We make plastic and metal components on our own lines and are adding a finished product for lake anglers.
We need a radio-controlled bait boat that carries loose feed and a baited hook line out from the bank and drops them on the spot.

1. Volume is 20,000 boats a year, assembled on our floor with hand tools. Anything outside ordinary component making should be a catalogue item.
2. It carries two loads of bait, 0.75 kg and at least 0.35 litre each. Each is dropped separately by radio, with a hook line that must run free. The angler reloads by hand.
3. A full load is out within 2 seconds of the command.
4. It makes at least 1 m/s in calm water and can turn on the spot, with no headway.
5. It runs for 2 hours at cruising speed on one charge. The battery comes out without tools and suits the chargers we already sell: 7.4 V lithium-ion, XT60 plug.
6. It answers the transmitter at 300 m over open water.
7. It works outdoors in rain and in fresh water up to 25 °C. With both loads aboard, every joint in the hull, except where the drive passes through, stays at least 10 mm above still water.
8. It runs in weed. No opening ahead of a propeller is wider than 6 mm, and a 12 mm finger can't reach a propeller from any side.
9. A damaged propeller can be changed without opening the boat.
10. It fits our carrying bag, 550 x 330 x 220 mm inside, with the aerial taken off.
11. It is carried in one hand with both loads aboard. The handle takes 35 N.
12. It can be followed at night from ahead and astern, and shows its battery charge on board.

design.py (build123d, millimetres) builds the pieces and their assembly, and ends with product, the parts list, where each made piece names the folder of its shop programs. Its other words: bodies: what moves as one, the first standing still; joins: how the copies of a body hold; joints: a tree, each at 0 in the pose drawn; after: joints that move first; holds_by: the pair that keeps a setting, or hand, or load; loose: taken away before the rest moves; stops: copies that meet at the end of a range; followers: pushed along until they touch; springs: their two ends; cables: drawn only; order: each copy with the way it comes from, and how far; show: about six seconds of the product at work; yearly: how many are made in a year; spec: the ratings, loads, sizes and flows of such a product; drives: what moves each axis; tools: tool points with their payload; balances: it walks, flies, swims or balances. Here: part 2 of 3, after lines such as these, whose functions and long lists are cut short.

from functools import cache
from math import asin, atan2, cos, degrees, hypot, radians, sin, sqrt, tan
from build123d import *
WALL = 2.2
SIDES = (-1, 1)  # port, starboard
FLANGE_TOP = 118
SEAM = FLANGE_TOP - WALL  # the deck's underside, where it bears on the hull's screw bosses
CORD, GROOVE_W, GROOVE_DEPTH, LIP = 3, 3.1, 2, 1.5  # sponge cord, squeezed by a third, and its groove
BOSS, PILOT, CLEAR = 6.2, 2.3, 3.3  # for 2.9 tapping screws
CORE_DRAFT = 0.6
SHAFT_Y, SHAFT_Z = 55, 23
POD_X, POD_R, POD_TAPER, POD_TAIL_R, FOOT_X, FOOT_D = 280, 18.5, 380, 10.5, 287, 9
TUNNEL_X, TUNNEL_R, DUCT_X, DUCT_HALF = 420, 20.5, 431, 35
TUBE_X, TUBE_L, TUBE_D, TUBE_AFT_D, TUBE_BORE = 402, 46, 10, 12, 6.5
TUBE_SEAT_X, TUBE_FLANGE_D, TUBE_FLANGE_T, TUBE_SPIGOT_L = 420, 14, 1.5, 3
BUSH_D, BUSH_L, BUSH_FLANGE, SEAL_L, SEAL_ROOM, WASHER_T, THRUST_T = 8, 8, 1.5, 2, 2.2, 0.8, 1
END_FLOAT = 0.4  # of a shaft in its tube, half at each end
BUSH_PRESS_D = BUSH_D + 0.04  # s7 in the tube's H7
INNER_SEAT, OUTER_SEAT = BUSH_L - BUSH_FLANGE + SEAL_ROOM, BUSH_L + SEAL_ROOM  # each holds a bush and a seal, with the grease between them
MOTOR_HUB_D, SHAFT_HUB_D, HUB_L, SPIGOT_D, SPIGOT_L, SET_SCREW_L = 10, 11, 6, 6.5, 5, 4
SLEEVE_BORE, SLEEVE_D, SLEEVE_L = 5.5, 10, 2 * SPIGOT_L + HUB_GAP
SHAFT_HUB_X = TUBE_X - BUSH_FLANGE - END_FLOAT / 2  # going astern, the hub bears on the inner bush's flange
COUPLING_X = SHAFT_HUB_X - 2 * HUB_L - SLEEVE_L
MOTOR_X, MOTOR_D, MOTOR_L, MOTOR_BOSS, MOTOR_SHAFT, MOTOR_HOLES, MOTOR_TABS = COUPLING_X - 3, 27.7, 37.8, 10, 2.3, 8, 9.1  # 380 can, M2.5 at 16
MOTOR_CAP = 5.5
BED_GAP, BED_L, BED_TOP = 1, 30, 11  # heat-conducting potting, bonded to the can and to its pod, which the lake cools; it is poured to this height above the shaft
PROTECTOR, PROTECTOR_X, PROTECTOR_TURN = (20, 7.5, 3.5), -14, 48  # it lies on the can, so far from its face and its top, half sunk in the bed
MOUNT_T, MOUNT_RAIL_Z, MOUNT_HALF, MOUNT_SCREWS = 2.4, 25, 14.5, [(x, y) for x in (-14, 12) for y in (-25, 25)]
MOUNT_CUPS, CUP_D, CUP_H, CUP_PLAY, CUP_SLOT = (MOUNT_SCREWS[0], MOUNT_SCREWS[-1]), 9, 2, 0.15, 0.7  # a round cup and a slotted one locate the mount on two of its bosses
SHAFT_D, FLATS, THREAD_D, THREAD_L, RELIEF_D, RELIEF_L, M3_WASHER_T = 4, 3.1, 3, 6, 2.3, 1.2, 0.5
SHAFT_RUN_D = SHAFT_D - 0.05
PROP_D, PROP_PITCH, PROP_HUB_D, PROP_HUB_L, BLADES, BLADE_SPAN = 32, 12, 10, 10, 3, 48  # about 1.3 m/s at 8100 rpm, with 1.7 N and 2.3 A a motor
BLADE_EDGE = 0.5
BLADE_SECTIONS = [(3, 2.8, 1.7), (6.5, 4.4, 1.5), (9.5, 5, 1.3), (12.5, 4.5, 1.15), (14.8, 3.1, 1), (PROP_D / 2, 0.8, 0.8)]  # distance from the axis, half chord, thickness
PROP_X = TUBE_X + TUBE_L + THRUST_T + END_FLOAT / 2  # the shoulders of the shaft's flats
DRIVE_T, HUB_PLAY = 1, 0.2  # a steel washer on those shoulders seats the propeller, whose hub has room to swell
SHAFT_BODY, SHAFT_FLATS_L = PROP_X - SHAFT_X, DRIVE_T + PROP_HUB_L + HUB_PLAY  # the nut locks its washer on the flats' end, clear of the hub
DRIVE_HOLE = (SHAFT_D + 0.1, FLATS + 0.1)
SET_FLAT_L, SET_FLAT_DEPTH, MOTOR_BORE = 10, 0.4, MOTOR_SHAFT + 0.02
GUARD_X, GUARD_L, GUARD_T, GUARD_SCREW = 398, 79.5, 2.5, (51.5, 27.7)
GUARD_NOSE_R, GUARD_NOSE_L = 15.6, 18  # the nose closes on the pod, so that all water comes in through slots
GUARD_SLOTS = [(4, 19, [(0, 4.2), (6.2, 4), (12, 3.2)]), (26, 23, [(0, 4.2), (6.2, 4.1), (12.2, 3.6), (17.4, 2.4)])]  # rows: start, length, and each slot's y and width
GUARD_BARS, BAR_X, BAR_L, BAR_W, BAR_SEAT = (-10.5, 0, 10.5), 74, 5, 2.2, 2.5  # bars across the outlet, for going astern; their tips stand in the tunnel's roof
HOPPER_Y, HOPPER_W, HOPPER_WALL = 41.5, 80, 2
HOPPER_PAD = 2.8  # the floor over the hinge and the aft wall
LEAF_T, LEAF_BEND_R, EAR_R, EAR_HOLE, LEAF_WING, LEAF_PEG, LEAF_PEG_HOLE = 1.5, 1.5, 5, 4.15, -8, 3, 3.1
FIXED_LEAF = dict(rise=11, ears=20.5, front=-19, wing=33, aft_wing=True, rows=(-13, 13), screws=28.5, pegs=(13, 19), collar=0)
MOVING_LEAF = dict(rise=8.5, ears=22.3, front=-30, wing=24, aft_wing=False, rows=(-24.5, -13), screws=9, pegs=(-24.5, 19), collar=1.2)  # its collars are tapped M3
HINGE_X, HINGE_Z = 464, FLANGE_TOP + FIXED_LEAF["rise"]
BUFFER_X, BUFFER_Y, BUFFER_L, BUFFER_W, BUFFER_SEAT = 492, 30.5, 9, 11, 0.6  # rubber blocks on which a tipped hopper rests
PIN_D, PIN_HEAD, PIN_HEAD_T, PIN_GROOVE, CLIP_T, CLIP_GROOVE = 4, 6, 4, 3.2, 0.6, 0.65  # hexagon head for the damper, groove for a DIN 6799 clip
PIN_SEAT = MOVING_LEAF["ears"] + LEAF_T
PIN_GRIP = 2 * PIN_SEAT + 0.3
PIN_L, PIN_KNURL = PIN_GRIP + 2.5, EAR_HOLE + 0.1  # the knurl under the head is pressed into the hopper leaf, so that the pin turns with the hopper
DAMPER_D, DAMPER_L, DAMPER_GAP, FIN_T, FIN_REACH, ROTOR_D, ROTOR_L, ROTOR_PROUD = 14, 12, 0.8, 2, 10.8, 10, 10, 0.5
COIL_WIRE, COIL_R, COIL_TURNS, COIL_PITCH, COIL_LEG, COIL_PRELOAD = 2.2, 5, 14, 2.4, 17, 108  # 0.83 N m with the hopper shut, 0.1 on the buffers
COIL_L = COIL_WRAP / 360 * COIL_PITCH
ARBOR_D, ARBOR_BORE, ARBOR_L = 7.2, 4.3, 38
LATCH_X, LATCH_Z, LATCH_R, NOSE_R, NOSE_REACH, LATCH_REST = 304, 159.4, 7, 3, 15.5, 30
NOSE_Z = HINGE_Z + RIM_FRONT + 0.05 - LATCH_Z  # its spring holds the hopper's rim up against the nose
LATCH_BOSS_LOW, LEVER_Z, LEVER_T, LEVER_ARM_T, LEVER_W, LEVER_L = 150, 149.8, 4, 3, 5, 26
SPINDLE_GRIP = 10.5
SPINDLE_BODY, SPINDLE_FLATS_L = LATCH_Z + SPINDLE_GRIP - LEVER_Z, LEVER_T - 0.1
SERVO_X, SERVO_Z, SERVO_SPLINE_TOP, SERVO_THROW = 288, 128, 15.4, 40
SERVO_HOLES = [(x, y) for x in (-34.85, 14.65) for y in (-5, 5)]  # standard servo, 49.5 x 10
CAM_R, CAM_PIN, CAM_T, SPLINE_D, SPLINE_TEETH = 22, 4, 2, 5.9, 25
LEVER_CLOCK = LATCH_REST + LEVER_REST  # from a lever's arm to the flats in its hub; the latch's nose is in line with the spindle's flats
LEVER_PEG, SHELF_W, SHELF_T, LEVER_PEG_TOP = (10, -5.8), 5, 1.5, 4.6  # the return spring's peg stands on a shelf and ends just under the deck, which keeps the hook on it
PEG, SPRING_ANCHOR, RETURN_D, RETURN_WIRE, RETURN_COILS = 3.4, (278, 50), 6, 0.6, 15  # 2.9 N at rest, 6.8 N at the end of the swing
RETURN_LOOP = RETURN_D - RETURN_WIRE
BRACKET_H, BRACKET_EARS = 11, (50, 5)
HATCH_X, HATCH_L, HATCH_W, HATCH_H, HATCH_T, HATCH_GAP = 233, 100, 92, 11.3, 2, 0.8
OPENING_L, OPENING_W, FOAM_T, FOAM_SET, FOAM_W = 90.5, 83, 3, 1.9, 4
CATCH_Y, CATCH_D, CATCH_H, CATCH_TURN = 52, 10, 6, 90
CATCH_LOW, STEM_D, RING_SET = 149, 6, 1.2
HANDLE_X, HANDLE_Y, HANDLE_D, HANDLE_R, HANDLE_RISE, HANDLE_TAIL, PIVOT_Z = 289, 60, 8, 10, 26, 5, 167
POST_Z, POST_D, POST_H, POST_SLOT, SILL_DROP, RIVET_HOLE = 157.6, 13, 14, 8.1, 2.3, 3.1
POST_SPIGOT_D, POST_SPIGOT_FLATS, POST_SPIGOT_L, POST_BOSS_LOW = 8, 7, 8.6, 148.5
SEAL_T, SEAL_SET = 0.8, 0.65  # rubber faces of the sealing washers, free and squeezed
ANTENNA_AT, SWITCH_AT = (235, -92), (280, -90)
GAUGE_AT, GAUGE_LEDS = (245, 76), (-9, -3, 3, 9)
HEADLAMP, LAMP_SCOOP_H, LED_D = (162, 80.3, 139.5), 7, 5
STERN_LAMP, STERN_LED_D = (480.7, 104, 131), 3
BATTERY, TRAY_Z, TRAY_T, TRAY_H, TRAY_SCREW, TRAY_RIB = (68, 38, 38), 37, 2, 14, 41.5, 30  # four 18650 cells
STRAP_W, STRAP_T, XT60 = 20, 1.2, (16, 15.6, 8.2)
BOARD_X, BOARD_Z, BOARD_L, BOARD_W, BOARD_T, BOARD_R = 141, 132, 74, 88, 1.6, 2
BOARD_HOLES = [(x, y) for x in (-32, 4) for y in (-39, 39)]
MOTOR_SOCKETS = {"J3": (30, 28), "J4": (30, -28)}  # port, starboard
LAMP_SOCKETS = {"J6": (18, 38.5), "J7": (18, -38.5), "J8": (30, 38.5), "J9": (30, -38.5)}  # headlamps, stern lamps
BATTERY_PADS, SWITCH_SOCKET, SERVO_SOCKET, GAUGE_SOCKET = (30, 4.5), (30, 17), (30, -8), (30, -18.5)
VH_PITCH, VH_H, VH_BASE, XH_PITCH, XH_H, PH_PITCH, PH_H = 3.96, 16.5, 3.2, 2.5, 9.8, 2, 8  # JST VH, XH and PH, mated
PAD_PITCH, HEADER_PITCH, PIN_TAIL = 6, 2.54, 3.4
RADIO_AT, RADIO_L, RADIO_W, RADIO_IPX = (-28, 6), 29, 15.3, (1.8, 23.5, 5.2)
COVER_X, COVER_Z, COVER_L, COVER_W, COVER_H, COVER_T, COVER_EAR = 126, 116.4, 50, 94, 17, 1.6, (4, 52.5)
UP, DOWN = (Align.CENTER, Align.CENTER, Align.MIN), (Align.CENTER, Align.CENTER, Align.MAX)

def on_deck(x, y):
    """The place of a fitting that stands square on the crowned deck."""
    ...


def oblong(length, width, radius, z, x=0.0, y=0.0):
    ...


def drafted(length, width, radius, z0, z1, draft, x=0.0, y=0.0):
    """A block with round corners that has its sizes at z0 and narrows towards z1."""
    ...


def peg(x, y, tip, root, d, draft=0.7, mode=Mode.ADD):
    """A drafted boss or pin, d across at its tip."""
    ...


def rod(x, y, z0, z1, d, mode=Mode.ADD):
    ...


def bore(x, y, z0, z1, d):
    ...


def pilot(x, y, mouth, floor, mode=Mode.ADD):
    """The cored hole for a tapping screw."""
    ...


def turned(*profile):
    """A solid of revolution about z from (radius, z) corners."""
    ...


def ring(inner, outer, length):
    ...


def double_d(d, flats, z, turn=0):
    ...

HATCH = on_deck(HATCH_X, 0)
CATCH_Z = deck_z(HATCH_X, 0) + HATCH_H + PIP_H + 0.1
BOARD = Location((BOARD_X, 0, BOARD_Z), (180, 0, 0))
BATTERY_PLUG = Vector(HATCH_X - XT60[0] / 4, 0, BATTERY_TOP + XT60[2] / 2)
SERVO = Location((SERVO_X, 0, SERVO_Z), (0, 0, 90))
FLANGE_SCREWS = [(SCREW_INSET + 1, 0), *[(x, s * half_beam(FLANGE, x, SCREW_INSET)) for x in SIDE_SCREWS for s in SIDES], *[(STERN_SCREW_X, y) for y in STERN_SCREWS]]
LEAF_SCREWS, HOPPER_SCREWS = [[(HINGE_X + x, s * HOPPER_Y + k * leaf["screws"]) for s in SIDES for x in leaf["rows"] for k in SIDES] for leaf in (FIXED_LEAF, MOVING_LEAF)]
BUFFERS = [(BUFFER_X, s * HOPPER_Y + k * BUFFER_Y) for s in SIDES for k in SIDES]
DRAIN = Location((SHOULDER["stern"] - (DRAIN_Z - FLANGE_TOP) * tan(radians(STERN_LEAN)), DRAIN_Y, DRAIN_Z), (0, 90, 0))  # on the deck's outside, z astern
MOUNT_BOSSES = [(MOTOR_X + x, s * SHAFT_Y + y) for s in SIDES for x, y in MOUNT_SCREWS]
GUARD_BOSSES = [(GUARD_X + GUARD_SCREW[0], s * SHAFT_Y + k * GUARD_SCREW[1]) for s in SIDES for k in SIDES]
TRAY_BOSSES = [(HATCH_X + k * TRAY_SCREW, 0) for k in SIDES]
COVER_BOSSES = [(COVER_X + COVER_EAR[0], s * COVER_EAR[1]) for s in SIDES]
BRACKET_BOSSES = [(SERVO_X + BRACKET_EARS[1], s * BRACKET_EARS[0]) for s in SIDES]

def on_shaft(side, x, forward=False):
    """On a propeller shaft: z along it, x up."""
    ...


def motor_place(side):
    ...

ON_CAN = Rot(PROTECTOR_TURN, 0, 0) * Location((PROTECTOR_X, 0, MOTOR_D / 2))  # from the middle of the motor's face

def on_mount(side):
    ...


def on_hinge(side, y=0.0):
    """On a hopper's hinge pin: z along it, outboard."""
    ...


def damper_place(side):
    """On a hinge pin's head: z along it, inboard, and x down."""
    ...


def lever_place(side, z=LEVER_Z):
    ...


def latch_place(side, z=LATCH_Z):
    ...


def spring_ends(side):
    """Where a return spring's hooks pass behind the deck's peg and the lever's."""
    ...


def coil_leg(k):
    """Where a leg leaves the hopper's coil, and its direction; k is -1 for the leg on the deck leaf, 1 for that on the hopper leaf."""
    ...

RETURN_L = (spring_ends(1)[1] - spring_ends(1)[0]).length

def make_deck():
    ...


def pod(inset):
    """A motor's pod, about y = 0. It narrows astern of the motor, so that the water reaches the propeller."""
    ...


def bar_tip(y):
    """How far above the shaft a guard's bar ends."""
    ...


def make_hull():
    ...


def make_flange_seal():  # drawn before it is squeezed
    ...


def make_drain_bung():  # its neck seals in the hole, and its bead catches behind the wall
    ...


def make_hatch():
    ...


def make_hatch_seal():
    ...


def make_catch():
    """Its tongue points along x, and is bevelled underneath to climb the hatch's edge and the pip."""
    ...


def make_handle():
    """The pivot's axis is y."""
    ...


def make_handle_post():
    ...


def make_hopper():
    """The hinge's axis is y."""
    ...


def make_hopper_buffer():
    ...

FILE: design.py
def leaf_corners(leaf):
    """Half the flat part of a hinge leaf, from the relief beside its ear to its front: x, y and corner radius."""
    neck = leaf["ears"] - LEAF_BEND_R - LEAF_T
    return [(-EAR_R, neck, 1), (LEAF_WING, neck, 1.8), (LEAF_WING, leaf["wing"], 2), (leaf["front"], leaf["wing"], 2)]


def leaf_screws(leaf):
    return [(x, k * leaf["screws"]) for x in leaf["rows"] for k in SIDES]


PEG_SLOT = 0.6  # one peg stands in a hole, the other in a slot so much longer


def hinge_leaf(leaf):
    outer, root = leaf["ears"] + LEAF_T, leaf["ears"] - LEAF_BEND_R
    with BuildPart() as piece:
        with BuildSketch(Plane.YZ) as channel:
            for grow, mode in ((LEAF_T, Mode.ADD), (0, Mode.SUBTRACT)):
                with Locations((0, LEAF_T - grow)):
                    RectangleRounded(2 * (leaf["ears"] + grow), 40, LEAF_BEND_R + grow, align=(Align.CENTER, Align.MIN), mode=mode)
        extrude(amount=EAR_R, both=True)
        with BuildSketch(Plane.XZ):
            SlotCenterPoint((0, 0), (0, leaf["rise"]), 2 * EAR_R)
            with Locations((0, leaf["rise"])):
                Circle(EAR_HOLE / 2, mode=Mode.SUBTRACT)
        extrude(amount=outer + 1, both=True, mode=Mode.INTERSECT)
        front = leaf_corners(leaf)
        aft = [(-x, y, r) for x, y, r in front[::-1]] if leaf["aft_wing"] else []
        half = [*[(x, y) for x, y, r in aft], (EAR_R, root), (-EAR_R, root), *[(x, y) for x, y, r in front]]
        with BuildSketch() as base:
            Polygon(*half, *[(x, -y) for x, y in half[::-1]], align=None)
            for x, y, r in front + aft:
                fillet([v for v in base.vertices() if hypot(v.X - x, abs(v.Y) - y) < 0.01], r)
            x, y = leaf["pegs"]
            with Locations((x, -y)):
                Circle(LEAF_PEG_HOLE / 2, mode=Mode.SUBTRACT)
            with Locations((x, y)):
                SlotCenterToCenter(PEG_SLOT, LEAF_PEG_HOLE, 90, mode=Mode.SUBTRACT)
        extrude(amount=LEAF_T)
        for x, y in leaf_screws(leaf):
            if leaf["collar"]:
                rod(x, y, 0, LEAF_T + leaf["collar"], THREAD_D + LEAF_T)
            bore(x, y, 0, 2 * LEAF_T, THREAD_D if leaf["collar"] else CLEAR)
    return piece.part


def make_deck_leaf():
    return hinge_leaf(FIXED_LEAF)


def make_hopper_leaf():
    return hinge_leaf(MOVING_LEAF)


PIN_CORNER = PIN_HEAD / 2 / cos(radians(30)) - 0.1
PIN_PROFILE = [(0, -PIN_HEAD_T), (PIN_HEAD / 2 - 0.3, -PIN_HEAD_T), (PIN_CORNER, 0.6 - PIN_HEAD_T), (PIN_CORNER, 0), (PIN_KNURL / 2, 0), (PIN_KNURL / 2, LEAF_T - 0.2), (PIN_D / 2, LEAF_T + 0.1),
               (PIN_D / 2, PIN_L - 0.4), (PIN_D / 2 - 0.3, PIN_L), (0, PIN_L)]


def make_hinge_pin():
    with BuildPart() as pin:
        add(turned(*PIN_PROFILE))
        with BuildSketch(Plane.XY.offset(-PIN_HEAD_T)):
            RegularPolygon(PIN_HEAD / 2, 6, major_radius=False)
        extrude(amount=PIN_HEAD_T + PIN_L, mode=Mode.INTERSECT)
        with Locations((0, 0, PIN_GRIP)):
            add(ring(PIN_GROOVE, PIN_HEAD, CLIP_GROOVE), mode=Mode.SUBTRACT)
    return pin.part


def make_hopper_spring():  # the coils are drawn as one ring
    with BuildPart() as spring:
        Cylinder(COIL_R + COIL_WIRE / 2, COIL_L + COIL_WIRE, rotation=(90, 0, 0))
        Cylinder(COIL_R - COIL_WIRE / 2, COIL_L + COIL_WIRE, rotation=(90, 0, 0), mode=Mode.SUBTRACT)
        for root, way in map(coil_leg, SIDES):
            with Locations(Plane(root * 0.999, z_dir=way)):
                Cylinder(COIL_WIRE / 2 - 0.02, COIL_LEG, align=UP)
    return spring.part


def make_spring_arbor():
    with BuildPart() as arbor:
        for k in SIDES:
            peg(0, 0, k * ARBOR_L / 2, 0, ARBOR_D - 0.4, CORE_DRAFT)
        for k in SIDES:
            peg(0, 0, 0, k * ARBOR_L / 2, ARBOR_BORE - 0.1, CORE_DRAFT, Mode.SUBTRACT)
    return arbor.part


# ================================================================ release
def make_latch():
    """A teardrop. Its round nose lets the hopper's wall push it aside when the hopper is pressed shut."""
    slope = asin((LATCH_R - NOSE_R) / NOSE_REACH)
    a, b = (LATCH_R * sin(slope), LATCH_R * cos(slope)), (NOSE_REACH + NOSE_R * sin(slope), NOSE_R * cos(slope))
    with BuildPart() as latch:
        with BuildSketch(Plane.XY.offset(NOSE_Z)):
            with BuildLine():
                RadiusArc((-LATCH_R, 0), a, LATCH_R)
                Line(a, b)
                RadiusArc(b, (NOSE_REACH + NOSE_R, 0), NOSE_R)
                Line((NOSE_REACH + NOSE_R, 0), (-LATCH_R, 0))
            make_face()
        revolve(axis=Axis((0, 0, NOSE_Z), (1, 0, 0)), revolution_arc=180)
        peg(0, 0, 0, NOSE_Z, 2 * LATCH_R - 0.6, 1)
        # cored out from below
        add(turned((3.6, 0), (5.3, 0), (5.05, NOSE_Z + 2), (3.85, NOSE_Z + 2)), mode=Mode.SUBTRACT)
        add(drafted(3.6, 4.4, 1.2, NOSE_Z, NOSE_Z + 3, 3, 9.2), mode=Mode.SUBTRACT)
        bore(0, 0, 0, SPINDLE_GRIP, SHAFT_D)
    return latch.part


def shaft(d, body, flats_l):
    """A shaft whose end has two flats for a hub and an M3 thread for its nut. The flats' shoulder is z = 0."""
    r, t, tip = d / 2, THREAD_D / 2, flats_l + THREAD_L
    with BuildPart() as piece:
        add(turned((0, -body), (r - 0.3, -body), (r, 0.3 - body), (r, flats_l), (RELIEF_D / 2, flats_l), (RELIEF_D / 2, flats_l + RELIEF_L), (t, flats_l + RELIEF_L), (t, tip - 0.35), (t - 0.35, tip), (0, tip)))
        with Locations(*[(0, k * (FLATS / 2 + 1), 0) for k in SIDES]):
            Box(d, 2, tip, align=UP, mode=Mode.SUBTRACT)
    return piece.part


def make_latch_spindle():  # knurled where the latch is moulded on
    return shaft(SHAFT_D, SPINDLE_BODY, SPINDLE_FLATS_L)


def make_right_latch_lever():
    with BuildPart() as lever:
        peg(0, 0, 0, -LEVER_ARM_T, 9.5, 1)
        rod(0, 0, -LEVER_T, -LEVER_ARM_T, 9.5)
        add(drafted(LEVER_L + LEVER_W / 2, LEVER_W, LEVER_W / 2 - 0.1, -LEVER_ARM_T, 0, CORE_DRAFT, (LEVER_L + LEVER_W / 2) / 2))
        reach = SHELF_W / 2 - LEVER_PEG[1]
        add(drafted(SHELF_W, reach, SHELF_W / 2 - 0.1, -LEVER_ARM_T, SHELF_T - LEVER_ARM_T, 1, LEVER_PEG[0], -reach / 2))
        peg(*LEVER_PEG, LEVER_PEG_TOP, -LEVER_ARM_T, PEG + 0.1)
        extrude(double_d(SHAFT_D + 0.1, FLATS + 0.06, 0, LEVER_CLOCK), -LEVER_T, mode=Mode.SUBTRACT)
    return lever.part


def make_left_latch_lever():
    return mirror(make_right_latch_lever(), Plane.XZ)


CAM_SOCKET = 3.2


def make_servo_cam():
    """A double horn with two pins; z = 0 bears on the end of the servo's 25-tooth spline."""
    with BuildPart() as cam:
        with BuildSketch():
            Polygon((-CAM_R, -3), (0, -5.5), (CAM_R, -3), (CAM_R, 3), (0, 5.5), (-CAM_R, 3), align=None)
            with Locations((-CAM_R, 0), (CAM_R, 0)):
                Circle(3)
        extrude(amount=CAM_T)
        peg(0, 0, -CAM_SOCKET, 0, 9.5, 1)
        for k in SIDES:
            peg(k * CAM_R, 0, LEVER_Z - SERVO_Z - SERVO_SPLINE_TOP - 0.3, CAM_T, CAM_PIN - 0.1)
        with BuildSketch():
            Polygon(*[Vector(SPLINE_D / 2 + (0.08 if k % 2 else -0.2), 0).rotate(Axis.Z, 180 * k / SPLINE_TEETH) for k in range(2 * SPLINE_TEETH)], align=None)
        extrude(amount=-CAM_SOCKET, mode=Mode.SUBTRACT)
        bore(0, 0, 0, CAM_T, CLEAR)
    return cam.part


def make_return_spring():  # the coils are drawn as one tube, and the hooks as far as the middle of their wire
    r = RETURN_LOOP / 2
    with BuildPart() as hook:
        with BuildLine(Plane.XZ) as path:
            Line((r, RETURN_LOOP + RETURN_WIRE), (r, r))
            JernArc((r, r), (0, -1), r, -225)
        with BuildSketch(Plane((r, 0, RETURN_LOOP + RETURN_WIRE))):
            Circle(RETURN_WIRE / 2 - 0.02)
        sweep(path=path.line)
        split(bisect_by=Plane.XY)
    with BuildPart() as spring:
        with Locations((0, 0, RETURN_LOOP)):
            add(ring(RETURN_D - 2 * RETURN_WIRE, RETURN_D, RETURN_L - 2 * RETURN_LOOP))
        add(hook.part)
        add(mirror(hook.part, Plane.XY.offset(RETURN_L / 2), mode=Mode.PRIVATE))
    return spring.part


def bracket_room():
    return drafted(79, 23, 1.5, 0, BRACKET_H, -2)


def make_servo_bracket():
    """A tray whose floor carries the servo's ears; the output's axis is z."""
    with BuildPart() as bracket:
        add(drafted(82.5, 26.5, 3.2, -2, BRACKET_H, -2))
        for k in SIDES:
            extrude(oblong(17, 22, 3, BRACKET_H - 2, k * (BRACKET_EARS[0] - 3.5), 1), 2)  # ear, wide enough to close the spring's peg
            bore(k * BRACKET_EARS[0], -BRACKET_EARS[1], 0, BRACKET_H, CLEAR)
        add(bracket_room(), mode=Mode.SUBTRACT)
        extrude(oblong(40.9, 20.5, 0.8, 0, -10.1), -2, mode=Mode.SUBTRACT)  # window for a standard servo
        for x, y in SERVO_HOLES:
            peg(x, y, -8, -1, BOSS - 0.4)
            pilot(x, y, 0, -8, Mode.SUBTRACT)
    return bracket.part


# ================================================================ drives
def make_motor_mount():
    """It hangs the motor into its pod. The motor's face seats on x = 0; the shaft's axis is x."""
    top, half = MOUNT_RAIL_Z + MOUNT_T, MOUNT_HALF
    with BuildPart() as mount:
        with BuildSketch(Plane.YZ):
            with BuildLine():
                ThreePointArc((-half, -1), (0, -15), (half, -1))
                Polyline((half, -1), (half + 1.2, top), (-half - 1.2, top), (-half, -1))
            make_face()
        extrude(amount=MOUNT_T + 1)
        split(bisect_by=Plane((MOUNT_T, 0, 0), z_dir=(-1, 0, tan(radians(CORE_DRAFT)))))
        for k in SIDES:
            extrude(oblong(37, 18, 3, MOUNT_RAIL_Z, -1, k * 21.5), MOUNT_T)  # rail
            loft([oblong(2.6, 1.5, 0.4, 1, 1.6, k * 13.6), oblong(13, 2.3, 0.4, MOUNT_RAIL_Z + 0.5, 6.8, k * 13.8)], ruled=True)  # gusset
        r, diagonal = (BOSS - 0.4 + CUP_PLAY) / 2, Vector(MOUNT_CUPS[1]) - Vector(MOUNT_CUPS[0])
        for x, y in MOUNT_CUPS:
            with Locations((x, y, MOUNT_RAIL_Z)):
                add(turned((r, 0), (r, 0.4 - CUP_H), (r + 0.4, -CUP_H), (CUP_D / 2 - 0.1, -CUP_H), (CUP_D / 2, 0)))
        with BuildSketch(Plane.XY.offset(MOUNT_RAIL_Z)):
            with Locations(MOUNT_CUPS[1]):
                SlotCenterToCenter(CUP_SLOT, 2 * r + 0.02, degrees(atan2(diagonal.Y, diagonal.X)))
        extrude(amount=-CUP_H, mode=Mode.SUBTRACT)
        for x, y in MOUNT_SCREWS:
            bore(x, y, 0, top, CLEAR + 0.2)
        with Locations(Plane.YZ):
            Cylinder(MOTOR_BOSS / 2 + 0.05, 10, mode=Mode.SUBTRACT)
            with Locations((-MOTOR_HOLES, 0), (MOTOR_HOLES, 0)):
                Cylinder(1.4, 10, mode=Mode.SUBTRACT)
    return mount.part


def make_motor_bed():
    """The paste fills the pod round the can and cures soft, so that it puts no load on the mount. The motor's face is x = 0."""
    with BuildPart() as bed:
        add(pod(WALL).moved(Location((-MOTOR_X, 0, -SHAFT_Z))))
        with Locations((-BED_GAP, 0, BED_TOP)):
            Box(BED_L, 3 * POD_R, 3 * POD_R, align=(Align.MAX, Align.CENTER, Align.MAX), mode=Mode.INTERSECT)
        Cylinder(MOTOR_D / 2, 2 * MOTOR_L, rotation=(0, 90, 0), mode=Mode.SUBTRACT)
        with Locations(ON_CAN * Location((0, 0, -1))):
            Box(*PROTECTOR[:2], PROTECTOR[2] + 1, align=UP, mode=Mode.SUBTRACT)
    return bed.part


def coupling_hub(d, bore_d):
    """Half the flexible coupling: a set screw in its body, a knurled spigot for the sleeve."""
    r, s, end = d / 2, SPIGOT_D / 2, HUB_L + SPIGOT_L
    with BuildPart() as hub:
        add(turned((bore_d / 2, 0), (r - 0.3, 0), (r, 0.3), (r, HUB_L - 0.3), (r - 0.3, HUB_L), (s, HUB_L), (s, end - 0.5), (s - 0.5, end), (bore_d / 2, end)))
        with Locations(Location((0, 0, HUB_L / 2), (0, 90, 0))):
            Cylinder(1.25, d, align=UP, mode=Mode.SUBTRACT)
            with Locations((0, 0, min(bore_d / 2 - 0.7, 1))):
                Cylinder(THREAD_D / 2, d, align=UP, mode=Mode.SUBTRACT)  # M3
    return hub.part


def make_motor_hub():
    return coupling_hub(MOTOR_HUB_D, MOTOR_BORE)


def make_shaft_hub():
    return coupling_hub(SHAFT_HUB_D, SHAFT_D)


def make_coupling_sleeve():  # drawn before it is stretched over the spigots
    return ring(SLEEVE_BORE, SLEEVE_D, SLEEVE_L)


def make_stern_tube():
    """From the inboard end: flanged bush, seal, grease, bush, seal. Both bushes run inside the outer seal."""
    r, aft, b, flange, seat = TUBE_D / 2, TUBE_AFT_D / 2, BUSH_D / 2, TUBE_FLANGE_D / 2, TUBE_SEAT_X - TUBE_X
    outside = [(r - 0.3, 0), (r, 0.3), (r, seat - TUBE_SPIGOT_L), (aft - 0.3, seat - TUBE_SPIGOT_L), (aft, seat - TUBE_SPIGOT_L + 0.3), (aft, seat), (flange, seat),
               (flange, seat + TUBE_FLANGE_T), (aft, seat + TUBE_FLANGE_T), (aft, TUBE_L - 0.3), (aft - 0.3, TUBE_L)]
    inside = [(b + 0.3, TUBE_L), (b, TUBE_L - 0.3), (b, TUBE_L - OUTER_SEAT), (TUBE_BORE / 2, TUBE_L - OUTER_SEAT), (TUBE_BORE / 2, INNER_SEAT), (b, INNER_SEAT), (b, 0.3), (b + 0.3, 0)]
    return turned(*outside, *inside)


def make_tube_grease():  # injected between the bushes; drawn with the shaft's way through it
    return ring(SHAFT_D + 0.1, TUBE_BORE - 0.05, TUBE_L - INNER_SEAT - OUTER_SEAT)


def make_propeller_shaft():
    with BuildPart() as piece:
        add(shaft(SHAFT_RUN_D, SHAFT_BODY, SHAFT_FLATS_L))
        with Locations((SHAFT_RUN_D / 2 - SET_FLAT_DEPTH + 1, 0, -SHAFT_BODY)):
            Box(2, SHAFT_D, SET_FLAT_L, align=UP, mode=Mode.SUBTRACT)  # flat for the set screw
    return piece.part


def make_drive_washer():
    """It turns with the shaft, seats the propeller's hub and runs on the nylon thrust washer."""
    with BuildPart() as washer:
        Cylinder(PROP_HUB_D / 2, DRIVE_T, align=UP)
        extrude(double_d(*DRIVE_HOLE, 0), DRIVE_T, mode=Mode.SUBTRACT)
    return washer.part


def blade_section(hand, x, half, thick):
    """An ogival section: its face looks astern and lies on the screw's surface, its back is cambered, and both edges are thin."""
    steps = (-1, -0.5, 0, 0.5, 1)
    face = [(u * half, hand * PROP_PITCH * degrees(atan2(u * half, x)) / 360 + BLADE_EDGE / 2) for u in steps]
    back = [(y, z - BLADE_EDGE - (thick - BLADE_EDGE) * (1 - u * u)) for u, (y, z) in zip(steps, face)]
    with BuildSketch(Plane.YZ.offset(x)) as section:
        with BuildLine():
            Spline(*face)
            Line(face[-1], back[-1])
            Spline(*back[::-1])
            Line(back[0], face[0])
        make_face()
    return section.sketch


def propeller(hand):
    """Three screw-shaped blades, thick at the root; hand is 1 for right, -1 for left."""
    with BuildPart() as blade:
        loft([blade_section(hand, *sizes) for sizes in BLADE_SECTIONS])
    with BuildPart() as piece:
        Cylinder(PROP_HUB_D / 2, PROP_HUB_L, rotation=(0, 0, 60))
        chamfer(piece.edges().filter_by(GeomType.CIRCLE), 0.25)
        with PolarLocations(0, BLADES):
            add(blade.part)
        loft([double_d(SHAFT_D + 0.05 + more, FLATS + 0.06 + more, k * PROP_HUB_L / 2) for k, more in ((-1, 0.1), (0, 0), (1, 0.1))], ruled=True, mode=Mode.SUBTRACT)
    return piece.part


def make_left_propeller():
    return propeller(-1)


def make_right_propeller():
    return propeller(1)


def guard_block():
    return drafted(GUARD_L, 80, 2, 0, -25, 3, GUARD_L / 2)


def guard_room(grow=0.0):
    """The round room in a guard, along x."""
    nose, r = GUARD_NOSE_R + grow, TUNNEL_R + grow
    return turned((0, 0), (nose, 0), (r, GUARD_NOSE_L), (r, GUARD_L), (0, GUARD_L)).rotate(Axis.Y, 90)


def make_weed_guard():
    """A slotted half pipe whose nose closes on the pod, with bars across its outlet; the shaft's axis is x."""
    wing = [(GUARD_NOSE_L, TUNNEL_R + 1), (DUCT_X - GUARD_X + 6, DUCT_HALF - 2), (GUARD_L, DUCT_HALF - 2)]  # swept, so that weed slides off
    with BuildPart() as guard:
        with BuildSketch():
            Polygon(*[(x, -y) for x, y in wing], *wing[::-1], align=None)
        extrude(amount=-GUARD_T)
        add(guard_room(GUARD_T))
        add(guard_room(), mode=Mode.SUBTRACT)
        add(guard_block(), mode=Mode.INTERSECT)
        for start, length, slots in GUARD_SLOTS:
            for y, width in {(k * y, width) for y, width in slots for k in SIDES}:
                add(drafted(length, width, 1.1, -4, -25, -0.7, start + length / 2, y), mode=Mode.SUBTRACT)
        for y in GUARD_BARS:
            add(drafted(BAR_L, BAR_W, 0.6, bar_tip(y), BAR_SEAT - bar_tip(y) - 1.1, -CORE_DRAFT, BAR_X, y))
        for k in SIDES:
            bore(GUARD_SCREW[0], k * GUARD_SCREW[1], -GUARD_T, 0, CLEAR)
    return guard.part


# ================================================================ battery and electronics
def make_battery_tray():
    with BuildPart() as tray:
        add(drafted(BATTERY[0] + 4.6, BATTERY[1] + 4.6, 3, 0, TRAY_H, 1))
        extrude(oblong(2 * TRAY_SCREW + 10, 14, 5, 0), TRAY_T)
        add(drafted(BATTERY[0] + 0.6, BATTERY[1] + 0.6, 1, TRAY_T, TRAY_H, -1), mode=Mode.SUBTRACT)
        for k in SIDES:
            bore(k * TRAY_SCREW, 0, 0, TRAY_T, CLEAR)
    return tray.part


def make_battery():
    with BuildPart() as pack:
        Box(*BATTERY, align=UP)
        fillet(pack.edges().filter_by(Axis.X), 9)
    return pack.part


def make_battery_socket():
    """XT60; its mouth is at x = 0."""
    length, width, height = XT60
    with BuildPart() as piece:
        Box(*XT60, align=(Align.MIN, Align.CENTER, Align.CENTER))
        Box(length, width - 2, height - 2, mode=Mode.SUBTRACT)
    return piece.part


def make_battery_plug():
    length, width, height = XT60
    with BuildPart() as plug:
        Box(length / 2, width, height, align=(Align.MAX, Align.CENTER, Align.CENTER))
        Box(length / 2, width - 1.98, height - 1.98, align=(Align.MIN, Align.CENTER, Align.CENTER))
    return plug.part


def make_battery_strap():
    """It holds the pack in its tray and the mated plugs on the pack."""
    half, top, plug = BATTERY[1] / 2, TRAY_T + BATTERY[2], XT60[1] / 2
    side = [(half + 2.3, 0), (half + 2.1, TRAY_H), (half - 0.1, top - 6.5), (plug + 0.2, top + XT60[2])]
    with BuildPart() as strap:
        with BuildSketch(Plane.YZ) as loop:
            Polygon(*side, *[(-y, z) for y, z in side[::-1]], align=None)
            inner = loop.face()
            offset(amount=STRAP_T)
            add(inner, mode=Mode.SUBTRACT)
        extrude(amount=STRAP_W / 2, both=True)
    return strap.part


def make_control_board():
    with BuildPart() as board:
        with BuildSketch():
            RectangleRounded(BOARD_L, BOARD_W, BOARD_R)
            with Locations(*BOARD_HOLES):
                Circle(1.6, mode=Mode.SUBTRACT)
            for places, ways, pitch, d in ((MOTOR_SOCKETS.values(), 2, VH_PITCH, 1.7), ([BATTERY_PADS], 2, PAD_PITCH, 2.15), (LAMP_SOCKETS.values(), 2, XH_PITCH, 1),
                                           ([SERVO_SOCKET], 3, XH_PITCH, 1), ([SWITCH_SOCKET], 3, PH_PITCH, 0.75), ([GAUGE_SOCKET], 2, PH_PITCH, 0.75)):
                with Locations(*places), GridLocations(0, pitch, 1, ways):
                    Circle(d / 2, mode=Mode.SUBTRACT)
            with Locations(RADIO_AT), GridLocations(HEADER_PITCH, HEADER_PITCH, 4, 2):
                Circle(0.5, mode=Mode.SUBTRACT)
        extrude(amount=BOARD_T)
    return board.part


def cover_room():
    with BuildPart() as room:
        add(drafted(COVER_L - 2 * COVER_T, COVER_W - 2 * COVER_T, 1.4, COVER_H, COVER_T, 1.5))
        add(drafted(10, BOARD_W + 1, 0.5, BOARD_Z - BOARD_T - COVER_Z - 1.6, COVER_H, -3, COVER_L / 2))  # way for the board and its flat parts
        add(drafted(3, 8, 0.5, 6, COVER_H, -4, BOARD_X + RADIO_AT[0] + RADIO_IPX[0] - COVER_X, -COVER_W / 2))  # way for the antenna lead
    return room.part


def make_board_cover():
    """A splash box under the electronics; the board's sockets stay outside, astern of it."""
    with BuildPart() as cover:
        add(drafted(COVER_L, COVER_W, 3, COVER_H, 0, 1.5))
        fillet(cover.faces().sort_by(Axis.Z)[0].edges(), 1.5)
        extrude(oblong(11, 2 * COVER_EAR[1] + 10, 4, COVER_H - COVER_T, COVER_EAR[0]), COVER_T)
        add(cover_room(), mode=Mode.SUBTRACT)
        for k in SIDES:
            bore(COVER_EAR[0], k * COVER_EAR[1], 0, COVER_H, CLEAR)
    return cover.part

def socket(ways, pitch, depth, low, high, pin):
    """A keyed header; the row of pins lies along y. Its plug is drawn in one with it."""
    with BuildPart() as piece:
        Box(depth, (ways - 1) * pitch + (4.9 if pitch == XH_PITCH else 3.9), low, align=UP)
        Box(depth - 1.6, ways * pitch + (0.8 if pitch == XH_PITCH else 0.4), high, align=UP)
        with Locations((depth / 2 - 0.6, 0, low)):
            Box(1.2, 2.5, (high - low) * 0.7, align=UP)  # latch
        with GridLocations(0, pitch, 1, ways):
            Box(pin, pin, PIN_TAIL, align=DOWN)
    return piece.part


def make_motor_socket():
    """JST VH: two pins in a base, and the wall that keys and latches the plug."""
    with BuildPart() as piece:
        Box(8.5, VH_PITCH + 3.9, VH_BASE, align=UP)
        with Locations((-3.7, 0, 0)):
            Box(1.1, VH_PITCH, 9.4, align=UP)
        with Locations((0, 0, -PIN_TAIL)), GridLocations(0, VH_PITCH, 1, 2):
            Box(1.14, 1.14, PIN_TAIL + 10.9, align=UP)
    return piece.part


def make_motor_plug():
    """Its sprung contacts grip the socket's pins."""
    with BuildPart() as plug:
        Box(6, VH_PITCH + 3.9, VH_H - VH_BASE, align=UP)
        with GridLocations(0, VH_PITCH, 1, 2):
            Box(1.12, 1.12, 9, align=UP, mode=Mode.SUBTRACT)
    return plug.part


def make_switch_socket():
    return socket(3, PH_PITCH, 4.5, 6, PH_H, 0.5)


def make_gauge_socket():
    return socket(2, PH_PITCH, 4.5, 6, PH_H, 0.5)


def make_lamp_socket():
    return socket(2, XH_PITCH, 5.75, 7, XH_H, 0.64)


def make_servo_socket():
    return socket(3, XH_PITCH, 5.75, 7, XH_H, 0.64)


def make_radio_module():
    """It stands on a header of 2 x 4 pins at the origin."""
    with BuildPart() as module:
        Box(10.2, 5.1, 2.5, align=UP)
        with GridLocations(HEADER_PITCH, HEADER_PITCH, 4, 2):
            Box(0.64, 0.64, 3, align=DOWN)
        with Locations((RADIO_IPX[0], RADIO_L / 2 - 2.8, 2.5)):
            Box(RADIO_W, RADIO_L, 1.2, align=UP)
        with Locations((RADIO_IPX[0], 12, 3.7)):
            Box(12, 14, 2, align=UP)  # shield
        with Locations((*RADIO_IPX[:2], 3.7)):
            Cylinder(1.5, 2.5, align=UP)  # IPX socket and plug
    return module.part


def make_battery_gauge():
    """Its four lamps stand in the deck, whose face is z = 0."""
    with BuildPart() as gauge:
        with Locations((0, 0, -WALL - 0.05)):
            Box(26, 10, 3, align=DOWN)
            with Locations(*[(x, 0) for x in GAUGE_LEDS]):
                Cylinder(1.5, WALL + 0.6, align=UP)
        fillet(gauge.edges().group_by(Axis.Z)[-1], 0.5)
    return gauge.part


# ================================================================ bought parts
def make_antenna():
    """It screws onto the SMA socket; z = 0 is the deck."""
    with BuildPart() as antenna:
        add(turned((3.175, 4), (4.3, 4), (4.8, 5), (4.8, 15), (4.4, 15.3), (4.4, 16), (4.8, 16.3), (4.8, 26), (4.4, 27), (4.5, 50), (5.1, 51), (5.1, 61.5), (4.4, 62.5), (3.8, 72), (3.7, 118), (0, 118), (0, 9.5), (3.175, 9.5)))
        fillet(antenna.edges().group_by(Axis.Z)[-1], 3)
        with Locations((0, 0, 6)):
            with PolarLocations(4.9, 16):
                Box(0.7, 0.7, 8, align=UP, mode=Mode.SUBTRACT)  # grip
        with Locations(*[Location((0, k * 4.7, 21.5), (90, 0, 0)) for k in SIDES]):
            Cylinder(1.4, 0.8)  # the knuckle's pin
    return antenna.part


def make_antenna_socket():
    with BuildPart() as piece:
        with BuildSketch(Plane.XY.offset(-WALL)):
            RegularPolygon(4.6, 6)
        extrude(amount=-2)
        add(turned((0, -9), (1.5, -9), (1.5, -WALL - 1), (3.175, -WALL - 1), (3.175, 9), (0, 9)))  # SMA, 1/4-36
    return piece.part


def hexagon(flats, height, hole):
    with BuildPart() as nut:
        with BuildSketch():
            RegularPolygon(flats / 2, 6, major_radius=False)
            Circle(hole / 2, mode=Mode.SUBTRACT)
        extrude(amount=height)
    return nut.part


def make_antenna_nut():
    with BuildPart() as nut:
        add(hexagon(8, 3.2, 6.35))
        add(ring(6.35, 12, 0.9))
    return nut.part


def make_switch():
    """The case seats behind the deck at z = 0."""
    with BuildPart() as switch:
        Box(13.2, 12.7, 9.7, align=DOWN)
        Cylinder(3, 7.5, align=UP)  # M6 x 0.75
        bore(0, 0, 3, 7.5, 4)
        with Locations(*[(x, 0, -9.7) for x in (-4.7, 0)]):
            Box(0.8, 6.8, 4.2, align=DOWN)  # terminals, both poles bridged
    return switch.part


def make_switch_lever():
    with BuildPart() as lever:
        with Locations((0, 0, 5)):
            Sphere(1.97)
            Cone(1, 1.4, 12.5, align=UP)
    return lever.part


def make_switch_boot():  # it covers bush and lever; its brass nut is drawn in one with the rubber
    with BuildPart() as boot:
        add(hexagon(11, 4, 6))
        with Locations((0, 0, -0.3)):
            add(ring(7.6, 9.6, 0.5))  # the rib that seals on the deck
        add(turned((3, 3.9), (5, 3.9), (4.6, 7), (2.8, 9.5), (2.5, 16), (1.6, 17.3), (0, 17.3), (0, 15.5), (1.5, 15.5), (1.5, 8.5), (3, 6)))
    return boot.part


def led(d):
    with BuildPart() as lamp:
        Cylinder(d / 2, 1.72 * d, align=UP)
        fillet(lamp.edges().group_by(Axis.Z)[-1], d / 2 - 0.1)
        Cylinder(d / 2 + 0.4, 1, align=UP)
        with Locations((-1.27, 0), (1.27, 0)):
            Box(0.5, 0.5, 4, align=DOWN)
    return lamp.part


def make_motor():
    with BuildPart() as motor:
        Cylinder(MOTOR_D / 2, MOTOR_L - MOTOR_CAP, align=DOWN)
        fillet(motor.faces().sort_by(Axis.Z)[-1].edges(), 0.9)
        Cylinder(MOTOR_D / 2 - 0.5, MOTOR_L, align=DOWN)  # end cap
        Cylinder(MOTOR_BOSS / 2, 2, align=UP)
        bore(0, 0, -3, 2, MOTOR_SHAFT + 0.04)
        with Locations((0, 0, -MOTOR_L)):
            Cylinder(MOTOR_BOSS / 2, 2.5, align=DOWN)  # rear bearing
            with Locations((-MOTOR_TABS, 0), (MOTOR_TABS, 0)):
                Box(0.4, 2.8, 5, align=DOWN)  # terminals
        for k in SIDES:
            bore(k * MOTOR_HOLES, 0, -3.5, 0, 2.5)
    return motor.part


def make_motor_shaft():
    r = MOTOR_SHAFT / 2
    return turned((0, -2.9), (r, -2.9), (r, 11.8), (r - 0.2, 12), (0, 12))


def make_capacitor():
    with BuildPart() as capacitor:
        Cylinder(0.3, 2 * MOTOR_TABS - 0.4, rotation=(0, 90, 0))
        with Locations((0, 2, -1.2)):
            Cylinder(2.6, 2.6)
    return capacitor.part


def make_thermal_protector():
    """Both leads leave its forward end."""
    with BuildPart() as protector:
        Box(*PROTECTOR, align=UP)
    return protector.part


def make_hopper_damper():
    """A barrel whose fin points along x; its mouth is z = 0."""
    with BuildPart() as case:
        Cylinder(DAMPER_D / 2, DAMPER_L, align=UP)
        chamfer(case.edges().filter_by(GeomType.CIRCLE), 0.4)
        with Locations((FIN_REACH / 2, 0, 0)):
            Box(FIN_REACH, FIN_T, DAMPER_L, align=UP)
        bore(0, 0, 0, ROTOR_L, ROTOR_D + 0.1)
    return case.part


def make_damper_rotor():
    """Its hexagon socket takes the hinge pin's head."""
    with BuildPart() as rotor:
        rod(0, 0, -ROTOR_PROUD, ROTOR_L, ROTOR_D)
        with BuildSketch(Plane.XY.offset(-ROTOR_PROUD)):
            RegularPolygon(PIN_HEAD / 2 + 0.03, 6, major_radius=False, rotation=90)
        extrude(amount=PIN_HEAD_T - DAMPER_GAP + ROTOR_PROUD + 0.1, mode=Mode.SUBTRACT)
    return rotor.part


def make_servo():
    """The ears' underside is z = 0."""
    with BuildPart() as case:
        extrude(oblong(40.4, 20, 1, -26.7, -10.1), 36.7)
        extrude(oblong(54.5, 20, 1.6, 0, -10.1), 2.5)
        for x, y in SERVO_HOLES:
            bore(x, y, 0, 2.5, 4.4)
        with Locations((0, 0, 10)):
            Cylinder(6.5, 1.6, align=UP)
        with Locations((-8, 0, 10)):
            Cylinder(5, 1.6, align=UP)
        bore(0, 0, 9.6, 11.6, SPLINE_D + 0.1)
    return case.part


def make_servo_output():
    with BuildPart() as output:
        with Locations((0, 0, 9.6)):
            Cylinder(SPLINE_D / 2, 2.4, align=UP)
        with BuildSketch(Plane.XY.offset(12)):
            Polygon(*[Vector(SPLINE_D / 2 + (0.05 if k % 2 else -0.23), 0).rotate(Axis.Z, 180 * k / SPLINE_TEETH) for k in range(2 * SPLINE_TEETH)], align=None)
        extrude(amount=SERVO_SPLINE_TOP - 12)
        bore(0, 0, SERVO_SPLINE_TOP - 4.8, SERVO_SPLINE_TOP, THREAD_D)
    return output.part


def pan_screw(d, length, head, height, point_l):
    with BuildPart() as screw:
        add(turned((0, -length), (0.3 if point_l > 1 else d / 2 - point_l, -length), (d / 2, point_l - length), (d / 2, 0), (head / 2, 0), (head / 2, height / 2), (0.31 * head, height), (0, height)))
        with Locations((0, 0, height)):
            for turn in (0, 90):
                Box(0.52 * head, 0.12 * head, height, rotation=(0, 0, turn), mode=Mode.SUBTRACT)
    return screw.part


def make_set_screw():
    with BuildPart() as screw:
        add(turned((0, -SET_SCREW_L), (1.15, -SET_SCREW_L), (1.5, 0.35 - SET_SCREW_L), (1.5, 0), (0, 0)))
        with BuildSketch():
            RegularPolygon(0.75, 6, major_radius=False)
        extrude(amount=-1.5, mode=Mode.SUBTRACT)
    return screw.part


def make_lock_nut():
    with BuildPart() as nut:
        add(hexagon(5.5, 2.4, THREAD_D))
        add(turned((1.5, 2.4), (2.6, 2.4), (2.6, 3.4), (2.2, 4), (1.5, 4)))
    return nut.part


def make_e_clip():
    with BuildPart() as clip:
        add(ring(PIN_GROOVE, 7, CLIP_T))
        with BuildSketch():
            Polygon((0, -1.35), (1.2, -1.35), (3.8, -2.1), (3.8, 2.1), (1.2, 1.35), (0, 1.35), align=None)
        extrude(amount=CLIP_T, mode=Mode.SUBTRACT)
    return clip.part


def make_rivet():
    return turned((0, 1.8), (1.5, 1.4), (2.6, 0), (1.5, 0), (1.5, -POST_D), (2.6, -POST_D), (1.5, -POST_D - 1.4), (0, -POST_D - 1.8))


def o_ring(inner, cord):
    with BuildPart() as piece:
        Torus((inner + cord) / 2, cord / 2)
    return piece.part


def make_flanged_bush():
    """The flange's back is z = 0."""
    r, end = BUSH_PRESS_D / 2, BUSH_L - BUSH_FLANGE
    return turned((2, -BUSH_FLANGE), (TUBE_D / 2, -BUSH_FLANGE), (TUBE_D / 2, 0), (r, 0), (r, end - 0.3), (r - 0.3, end), (2, end))


def make_plain_bush():
    r = BUSH_PRESS_D / 2
    return turned((2, 0), (r - 0.3, 0), (r, 0.3), (r, BUSH_L - 0.3), (r - 0.3, BUSH_L), (2, BUSH_L))


def make_lip_seal():
    """Its lip faces +z, the water."""
    r = BUSH_D / 2 + 0.05
    return turned((1.9, 0), (r, 0), (r, SEAL_L - 0.3), (r - 0.3, SEAL_L), (3.2, SEAL_L), (3.2, 0.7), (2.6, 0.7), (2.4, SEAL_L - 0.3), (1.9, SEAL_L - 0.3))


if __name__ == "__main__":
    hopper, deck_leaf, hopper_leaf, pin, coil, arbor, clip = make_hopper(), make_deck_leaf(), make_hopper_leaf(), make_hinge_pin(), make_hopper_spring(), make_spring_arbor(), make_e_clip()
    latch, spindle, buffer, return_spring, catch, post, rivet = make_latch(), make_latch_spindle(), make_hopper_buffer(), make_return_spring(), make_catch(), make_handle_post(), make_rivet()
    motor, motor_shaft, capacitor, mount, motor_hub, shaft_hub, sleeve = make_motor(), make_motor_shaft(), make_capacitor(), make_motor_mount(), make_motor_hub(), make_shaft_hub(), make_coupling_sleeve()
    tube, propeller_shaft, guard, flanged_bush, bush, lip_seal, grease = make_stern_tube(), make_propeller_shaft(), make_weed_guard(), make_flanged_bush(), make_plain_bush(), make_lip_seal(), make_tube_grease()
    drive_washer, motor_bed, protector, damper, damper_rotor = make_drive_washer(), make_motor_bed(), make_thermal_protector(), make_hopper_damper(), make_damper_rotor()
    tapping_screw = pan_screw(2.9, 9.5, 5.5, 2.4, 2.3)
    motor_screw, m3_screw, post_screw = pan_screw(2.5, 5, 5, 2.1, 0.3), pan_screw(3, 6, 5.6, 2.4, 0.35), pan_screw(4, 8, 8, 3.1, 0.45)
    set_screw, nut, headlamp, stern_lamp = make_set_screw(), make_lock_nut(), led(LED_D), led(STERN_LED_D)
    motor_socket, motor_plug, lamp_socket = make_motor_socket(), make_motor_plug(), make_lamp_socket()
    thrust_washer, washer, large_washer, post_washer = ring(4.3, TUBE_AFT_D, THRUST_T), ring(3.2, 7, M3_WASHER_T), ring(3.2, 9, WASHER_T), ring(4.3, 12, 1)
    latch_ring, catch_ring = o_ring(SHAFT_D, 1.5), o_ring(STEM_D - 0.5, 1.5)  # the catch's ring is stretched onto its stem
    post_seal, antenna_seal = ring(3.8, 11, SEAL_T), ring(6.1, 11, SEAL_T)
    FLIP = Rot(180, 0, 0)
    HOPPER_SEAT = HINGE_Z + MOVING_LEAF["rise"]
    assembly = Compound(children=[
        Location((0, 0, 0)) * make_hull(),  # Hull-1
        Location((0, 0, 0)) * make_deck(),  # Deck-1
        Location((0, 0, SEAM - GROOVE_DEPTH / 2)) * make_flange_seal(),  # Flange seal-1
        DRAIN * make_drain_bung(),  # Drain bung-1
        *[Location((x, y, FLANGE_TOP)) * tapping_screw for x, y in FLANGE_SCREWS],  # Flange screw
        HATCH * make_hatch(),  # Hatch-1
        HATCH * Location((0, 0, HATCH_H - HATCH_T - FOAM_T)) * make_hatch_seal(),  # Hatch seal-1
        *[Location((HATCH_X, s * CATCH_Y, CATCH_Z), (0, 0, -90 * s)) * catch for s in SIDES],  # Hatch catch
        *[Location((HATCH_X, s * CATCH_Y, CATCH_LOW - RING_SET / 2)) * catch_ring for s in SIDES],  # Catch O-ring
        *[Location((HATCH_X, s * CATCH_Y, CATCH_LOW - RING_SET)) * FLIP * large_washer for s in SIDES],  # Catch washer
        *[Location((HATCH_X, s * CATCH_Y, CATCH_LOW - RING_SET - WASHER_T)) * FLIP * tapping_screw for s in SIDES],  # Catch screw
        Location((HANDLE_X, 0, PIVOT_Z)) * make_handle(),  # Handle-1
        *[Location((HANDLE_X, s * HANDLE_Y, POST_Z)) * post for s in SIDES],  # Handle post
        *[Location((HANDLE_X, s * (HANDLE_Y + POST_D / 2), PIVOT_Z), (-90 * s, 0, 0)) * rivet for s in SIDES],  # Handle rivet
        *[Location((HANDLE_X, s * HANDLE_Y, POST_BOSS_LOW - SEAL_SET)) * post_seal for s in SIDES],  # Post seal
        *[Location((HANDLE_X, s * HANDLE_Y, POST_BOSS_LOW - SEAL_SET)) * FLIP * post_washer for s in SIDES],  # Post washer
        *[Location((HANDLE_X, s * HANDLE_Y, POST_BOSS_LOW - SEAL_SET - 1)) * FLIP * post_screw for s in SIDES],  # Post screw
        on_deck(*ANTENNA_AT) * make_antenna(),  # Antenna-1
        on_deck(*ANTENNA_AT) * make_antenna_socket(),  # Antenna socket-1
        on_deck(*ANTENNA_AT) * Location((0, 0, SEAL_SET - SEAL_T)) * antenna_seal,  # Antenna seal-1
        on_deck(*ANTENNA_AT) * Location((0, 0, SEAL_SET)) * make_antenna_nut(),  # Antenna nut-1
        on_deck(*SWITCH_AT) * Location((0, 0, -WALL - 0.02)) * make_switch(),  # Main switch-1
        on_deck(*SWITCH_AT) * Location((0, 0, -WALL - 0.02)) * make_switch_lever(),  # Main switch lever-1
        on_deck(*SWITCH_AT) * make_switch_boot(),  # Switch boot-1
        on_deck(*GAUGE_AT) * make_battery_gauge(),  # Battery gauge-1
        *[Location((HEADLAMP[0] + WALL + 1, s * HEADLAMP[1], HEADLAMP[2]), (0, -90, 0)) * headlamp for s in SIDES],  # Headlamp
        *[Location((STERN_LAMP[0] - 1.2, s * STERN_LAMP[1], STERN_LAMP[2]), (0, 90, 0)) * stern_lamp for s in SIDES],  # Stern lamp
        *[Location((HINGE_X, s * HOPPER_Y, HINGE_Z)) * hopper for s in SIDES],  # Hopper
        *[Location((HINGE_X, s * HOPPER_Y, FLANGE_TOP)) * deck_leaf for s in SIDES],  # Deck leaf
        *[Location((HINGE_X, s * HOPPER_Y, HOPPER_SEAT)) * FLIP * hopper_leaf for s in SIDES],  # Hopper leaf
        *[on_hinge(s, -PIN_SEAT) * pin for s in SIDES],  # Hinge pin
        *[damper_place(s) * damper for s in SIDES],  # Hopper damper
        *[damper_place(s) * damper_rotor for s in SIDES],  # Damper rotor
        *[on_hinge(s, PIN_GRIP / 2 + 0.17) * clip for s in SIDES],  # Hinge clip
        *[Location((HINGE_X, s * HOPPER_Y, HINGE_Z)) * coil for s in SIDES],  # Hopper spring
        *[on_hinge(s) * arbor for s in SIDES],  # Spring arbor
        *[Location((x, y, FLANGE_TOP + LEAF_T)) * tapping_screw for x, y in LEAF_SCREWS],  # Leaf screw
        *[Location((x, y, HOPPER_SEAT + HOPPER_PAD)) * washer for x, y in HOPPER_SCREWS],  # Hopper washer
        *[Location((x, y, HOPPER_SEAT + HOPPER_PAD + M3_WASHER_T)) * m3_screw for x, y in HOPPER_SCREWS],  # Hopper screw
        *[Location((x, y, FLANGE_TOP - BUFFER_SEAT)) * buffer for x, y in BUFFERS],  # Hopper buffer
        *[latch_place(s) * latch for s in SIDES],  # Latch
        *[latch_place(s, LEVER_Z) * FLIP * spindle for s in SIDES],  # Latch spindle
        *[Location((LATCH_X, s * HOPPER_Y, LATCH_Z - 1.1)) * latch_ring for s in SIDES],  # Latch O-ring
        lever_place(-1) * make_left_latch_lever(),  # Left latch lever-1
        lever_place(1) * make_right_latch_lever(),  # Right latch lever-1
        *[lever_place(s, LEVER_Z - LEVER_T) * FLIP * large_washer for s in SIDES],  # Lever washer
        *[lever_place(s, LEVER_Z - LEVER_T - WASHER_T) * FLIP * nut for s in SIDES],  # Lever nut
        *[Location(Plane(a, x_dir=(b - a).cross(Vector(0, 0, 1)), z_dir=b - a)) * return_spring for a, b in map(spring_ends, SIDES)],  # Return spring
        SERVO * make_servo_bracket(),  # Servo bracket-1
        SERVO * make_servo(),  # Servo-1
        SERVO * make_servo_output(),  # Servo output-1
        SERVO * Location((0, 0, SERVO_SPLINE_TOP)) * make_servo_cam(),  # Servo cam-1
        SERVO * Location((0, 0, SERVO_SPLINE_TOP + CAM_T)) * m3_screw,  # Cam screw-1
        *[SERVO * Location((x, y, 2.5)) * washer for x, y in SERVO_HOLES],  # Servo washer
        *[SERVO * Location((x, y, 3)) * tapping_screw for x, y in SERVO_HOLES],  # Servo screw
        *[Location((x, y, SERVO_Z + BRACKET_H - 2)) * FLIP * tapping_screw for x, y in BRACKET_BOSSES],  # Bracket screw
        *[motor_place(s) * motor for s in SIDES],  # Motor
        *[motor_place(s) * motor_shaft for s in SIDES],  # Motor shaft
        *[motor_place(s) * Location((0, 0, -MOTOR_L - 3.5)) * capacitor for s in SIDES],  # Suppression capacitor
        *[on_mount(s) * mount for s in SIDES],  # Motor mount
        *[on_mount(s) * motor_bed for s in SIDES],  # Motor bed
        *[on_mount(s) * ON_CAN * protector for s in SIDES],  # Thermal protector
        *[motor_place(s) * Location((k * MOTOR_HOLES, 0, MOUNT_T)) * motor_screw for s in SIDES for k in SIDES],  # Motor screw
        *[Location((x, y, SHAFT_Z + MOUNT_RAIL_Z + MOUNT_T)) * tapping_screw for x, y in MOUNT_BOSSES],  # Mount screw
        *[on_shaft(s, COUPLING_X) * motor_hub for s in SIDES],  # Motor hub
        *[on_shaft(s, COUPLING_X + HUB_L) * sleeve for s in SIDES],  # Coupling sleeve
        *[on_shaft(s, SHAFT_HUB_X, True) * shaft_hub for s in SIDES],  # Shaft hub
        *[Location((COUPLING_X + HUB_L / 2, s * SHAFT_Y, SHAFT_Z + MOTOR_SHAFT / 2 + SET_SCREW_L)) * set_screw for s in SIDES],  # Motor set screw
        *[Location((SHAFT_HUB_X - HUB_L / 2, s * SHAFT_Y, SHAFT_Z + SHAFT_RUN_D / 2 - SET_FLAT_DEPTH + SET_SCREW_L)) * set_screw for s in SIDES],  # Shaft set screw
        *[on_shaft(s, TUBE_X) * tube for s in SIDES],  # Stern tube
        *[on_shaft(s, TUBE_X + x) * lip_seal for s in SIDES for x in (INNER_SEAT - SEAL_L, TUBE_L - SEAL_ROOM)],  # Shaft seal
        *[on_shaft(s, TUBE_X) * flanged_bush for s in SIDES],  # Inner bush
        *[on_shaft(s, TUBE_X + INNER_SEAT) * grease for s in SIDES],  # Tube grease
        *[on_shaft(s, TUBE_X + TUBE_L - OUTER_SEAT) * bush for s in SIDES],  # Outer bush
        *[on_shaft(s, PROP_X - THRUST_T - END_FLOAT / 4) * thrust_washer for s in SIDES],  # Thrust washer
        *[on_shaft(s, PROP_X) * propeller_shaft for s in SIDES],  # Propeller shaft
        *[on_shaft(s, PROP_X) * drive_washer for s in SIDES],  # Drive washer
        on_shaft(-1, PROP_X + DRIVE_T + PROP_HUB_L / 2) * make_left_propeller(),  # Left propeller-1
        on_shaft(1, PROP_X + DRIVE_T + PROP_HUB_L / 2) * make_right_propeller(),  # Right propeller-1
        *[on_shaft(s, PROP_X + SHAFT_FLATS_L) * washer for s in SIDES],  # Propeller washer
        *[on_shaft(s, PROP_X + SHAFT_FLATS_L + M3_WASHER_T) * nut for s in SIDES],  # Propeller nut
        *[Location((GUARD_X, s * SHAFT_Y, SHAFT_Z)) * guard for s in SIDES],  # Weed guard
        *[Location((x, y, SHAFT_Z - GUARD_T)) * FLIP * tapping_screw for x, y in GUARD_BOSSES],  # Guard screw
        Location((HATCH_X, 0, TRAY_Z)) * make_battery_tray(),  # Battery tray-1
        *[Location((x, y, TRAY_Z + TRAY_T)) * tapping_screw for x, y in TRAY_BOSSES],  # Tray screw
        Location((HATCH_X, 0, TRAY_Z + TRAY_T)) * make_battery(),  # Battery-1
        Location(BATTERY_PLUG) * make_battery_socket(),  # Battery socket-1
        Location(BATTERY_PLUG) * make_battery_plug(),  # Battery plug-1
        Location((HATCH_X, 0, TRAY_Z)) * make_battery_strap(),  # Battery strap-1
        BOARD * make_control_board(),  # Control board-1
        *[BOARD * Location((x, y, BOARD_T)) * tapping_screw for x, y in BOARD_HOLES],  # Board screw
        *[BOARD * Location((x, y, BOARD_T)) * motor_socket for x, y in MOTOR_SOCKETS.values()],  # Motor socket
        *[BOARD * Location((x, y, BOARD_T + VH_BASE)) * motor_plug for x, y in MOTOR_SOCKETS.values()],  # Motor plug
        BOARD * Location((*SWITCH_SOCKET, BOARD_T)) * make_switch_socket(),  # Switch socket-1
        BOARD * Location((*GAUGE_SOCKET, BOARD_T)) * make_gauge_socket(),  # Gauge socket-1
        *[BOARD * Location((x, y, BOARD_T)) * lamp_socket for x, y in LAMP_SOCKETS.values()],  # Lamp socket
        BOARD * Location((*SERVO_SOCKET, BOARD_T)) * make_servo_socket(),  # Servo socket-1
        BOARD * Location((*RADIO_AT, BOARD_T)) * make_radio_module(),  # Radio module-1
        Location((COVER_X, 0, COVER_Z)) * make_board_cover(),  # Board cover-1
        *[Location((x, y, COVER_Z + COVER_H - COVER_T)) * FLIP * tapping_screw for x, y in COVER_BOSSES],  # Cover screw
    ])


# ================================================================ the product
NAMES = {-1: "port", 1: "starboard"}
N = {-1: 1, 1: 2}  # the copy's number on each side
PROPELLER = {-1: "Left propeller-1", 1: "Right propeller-1"}
LEVER = {-1: "Left latch lever-1", 1: "Right latch lever-1"}
AFT, AHEAD, ABOVE, BELOW = [1, 0, 0], [-1, 0, 0], [0, 0, 1], [0, 0, -1]


def copies(name, first, last):
    return [f"{name}-{k}" for k in range(first, last + 1)]
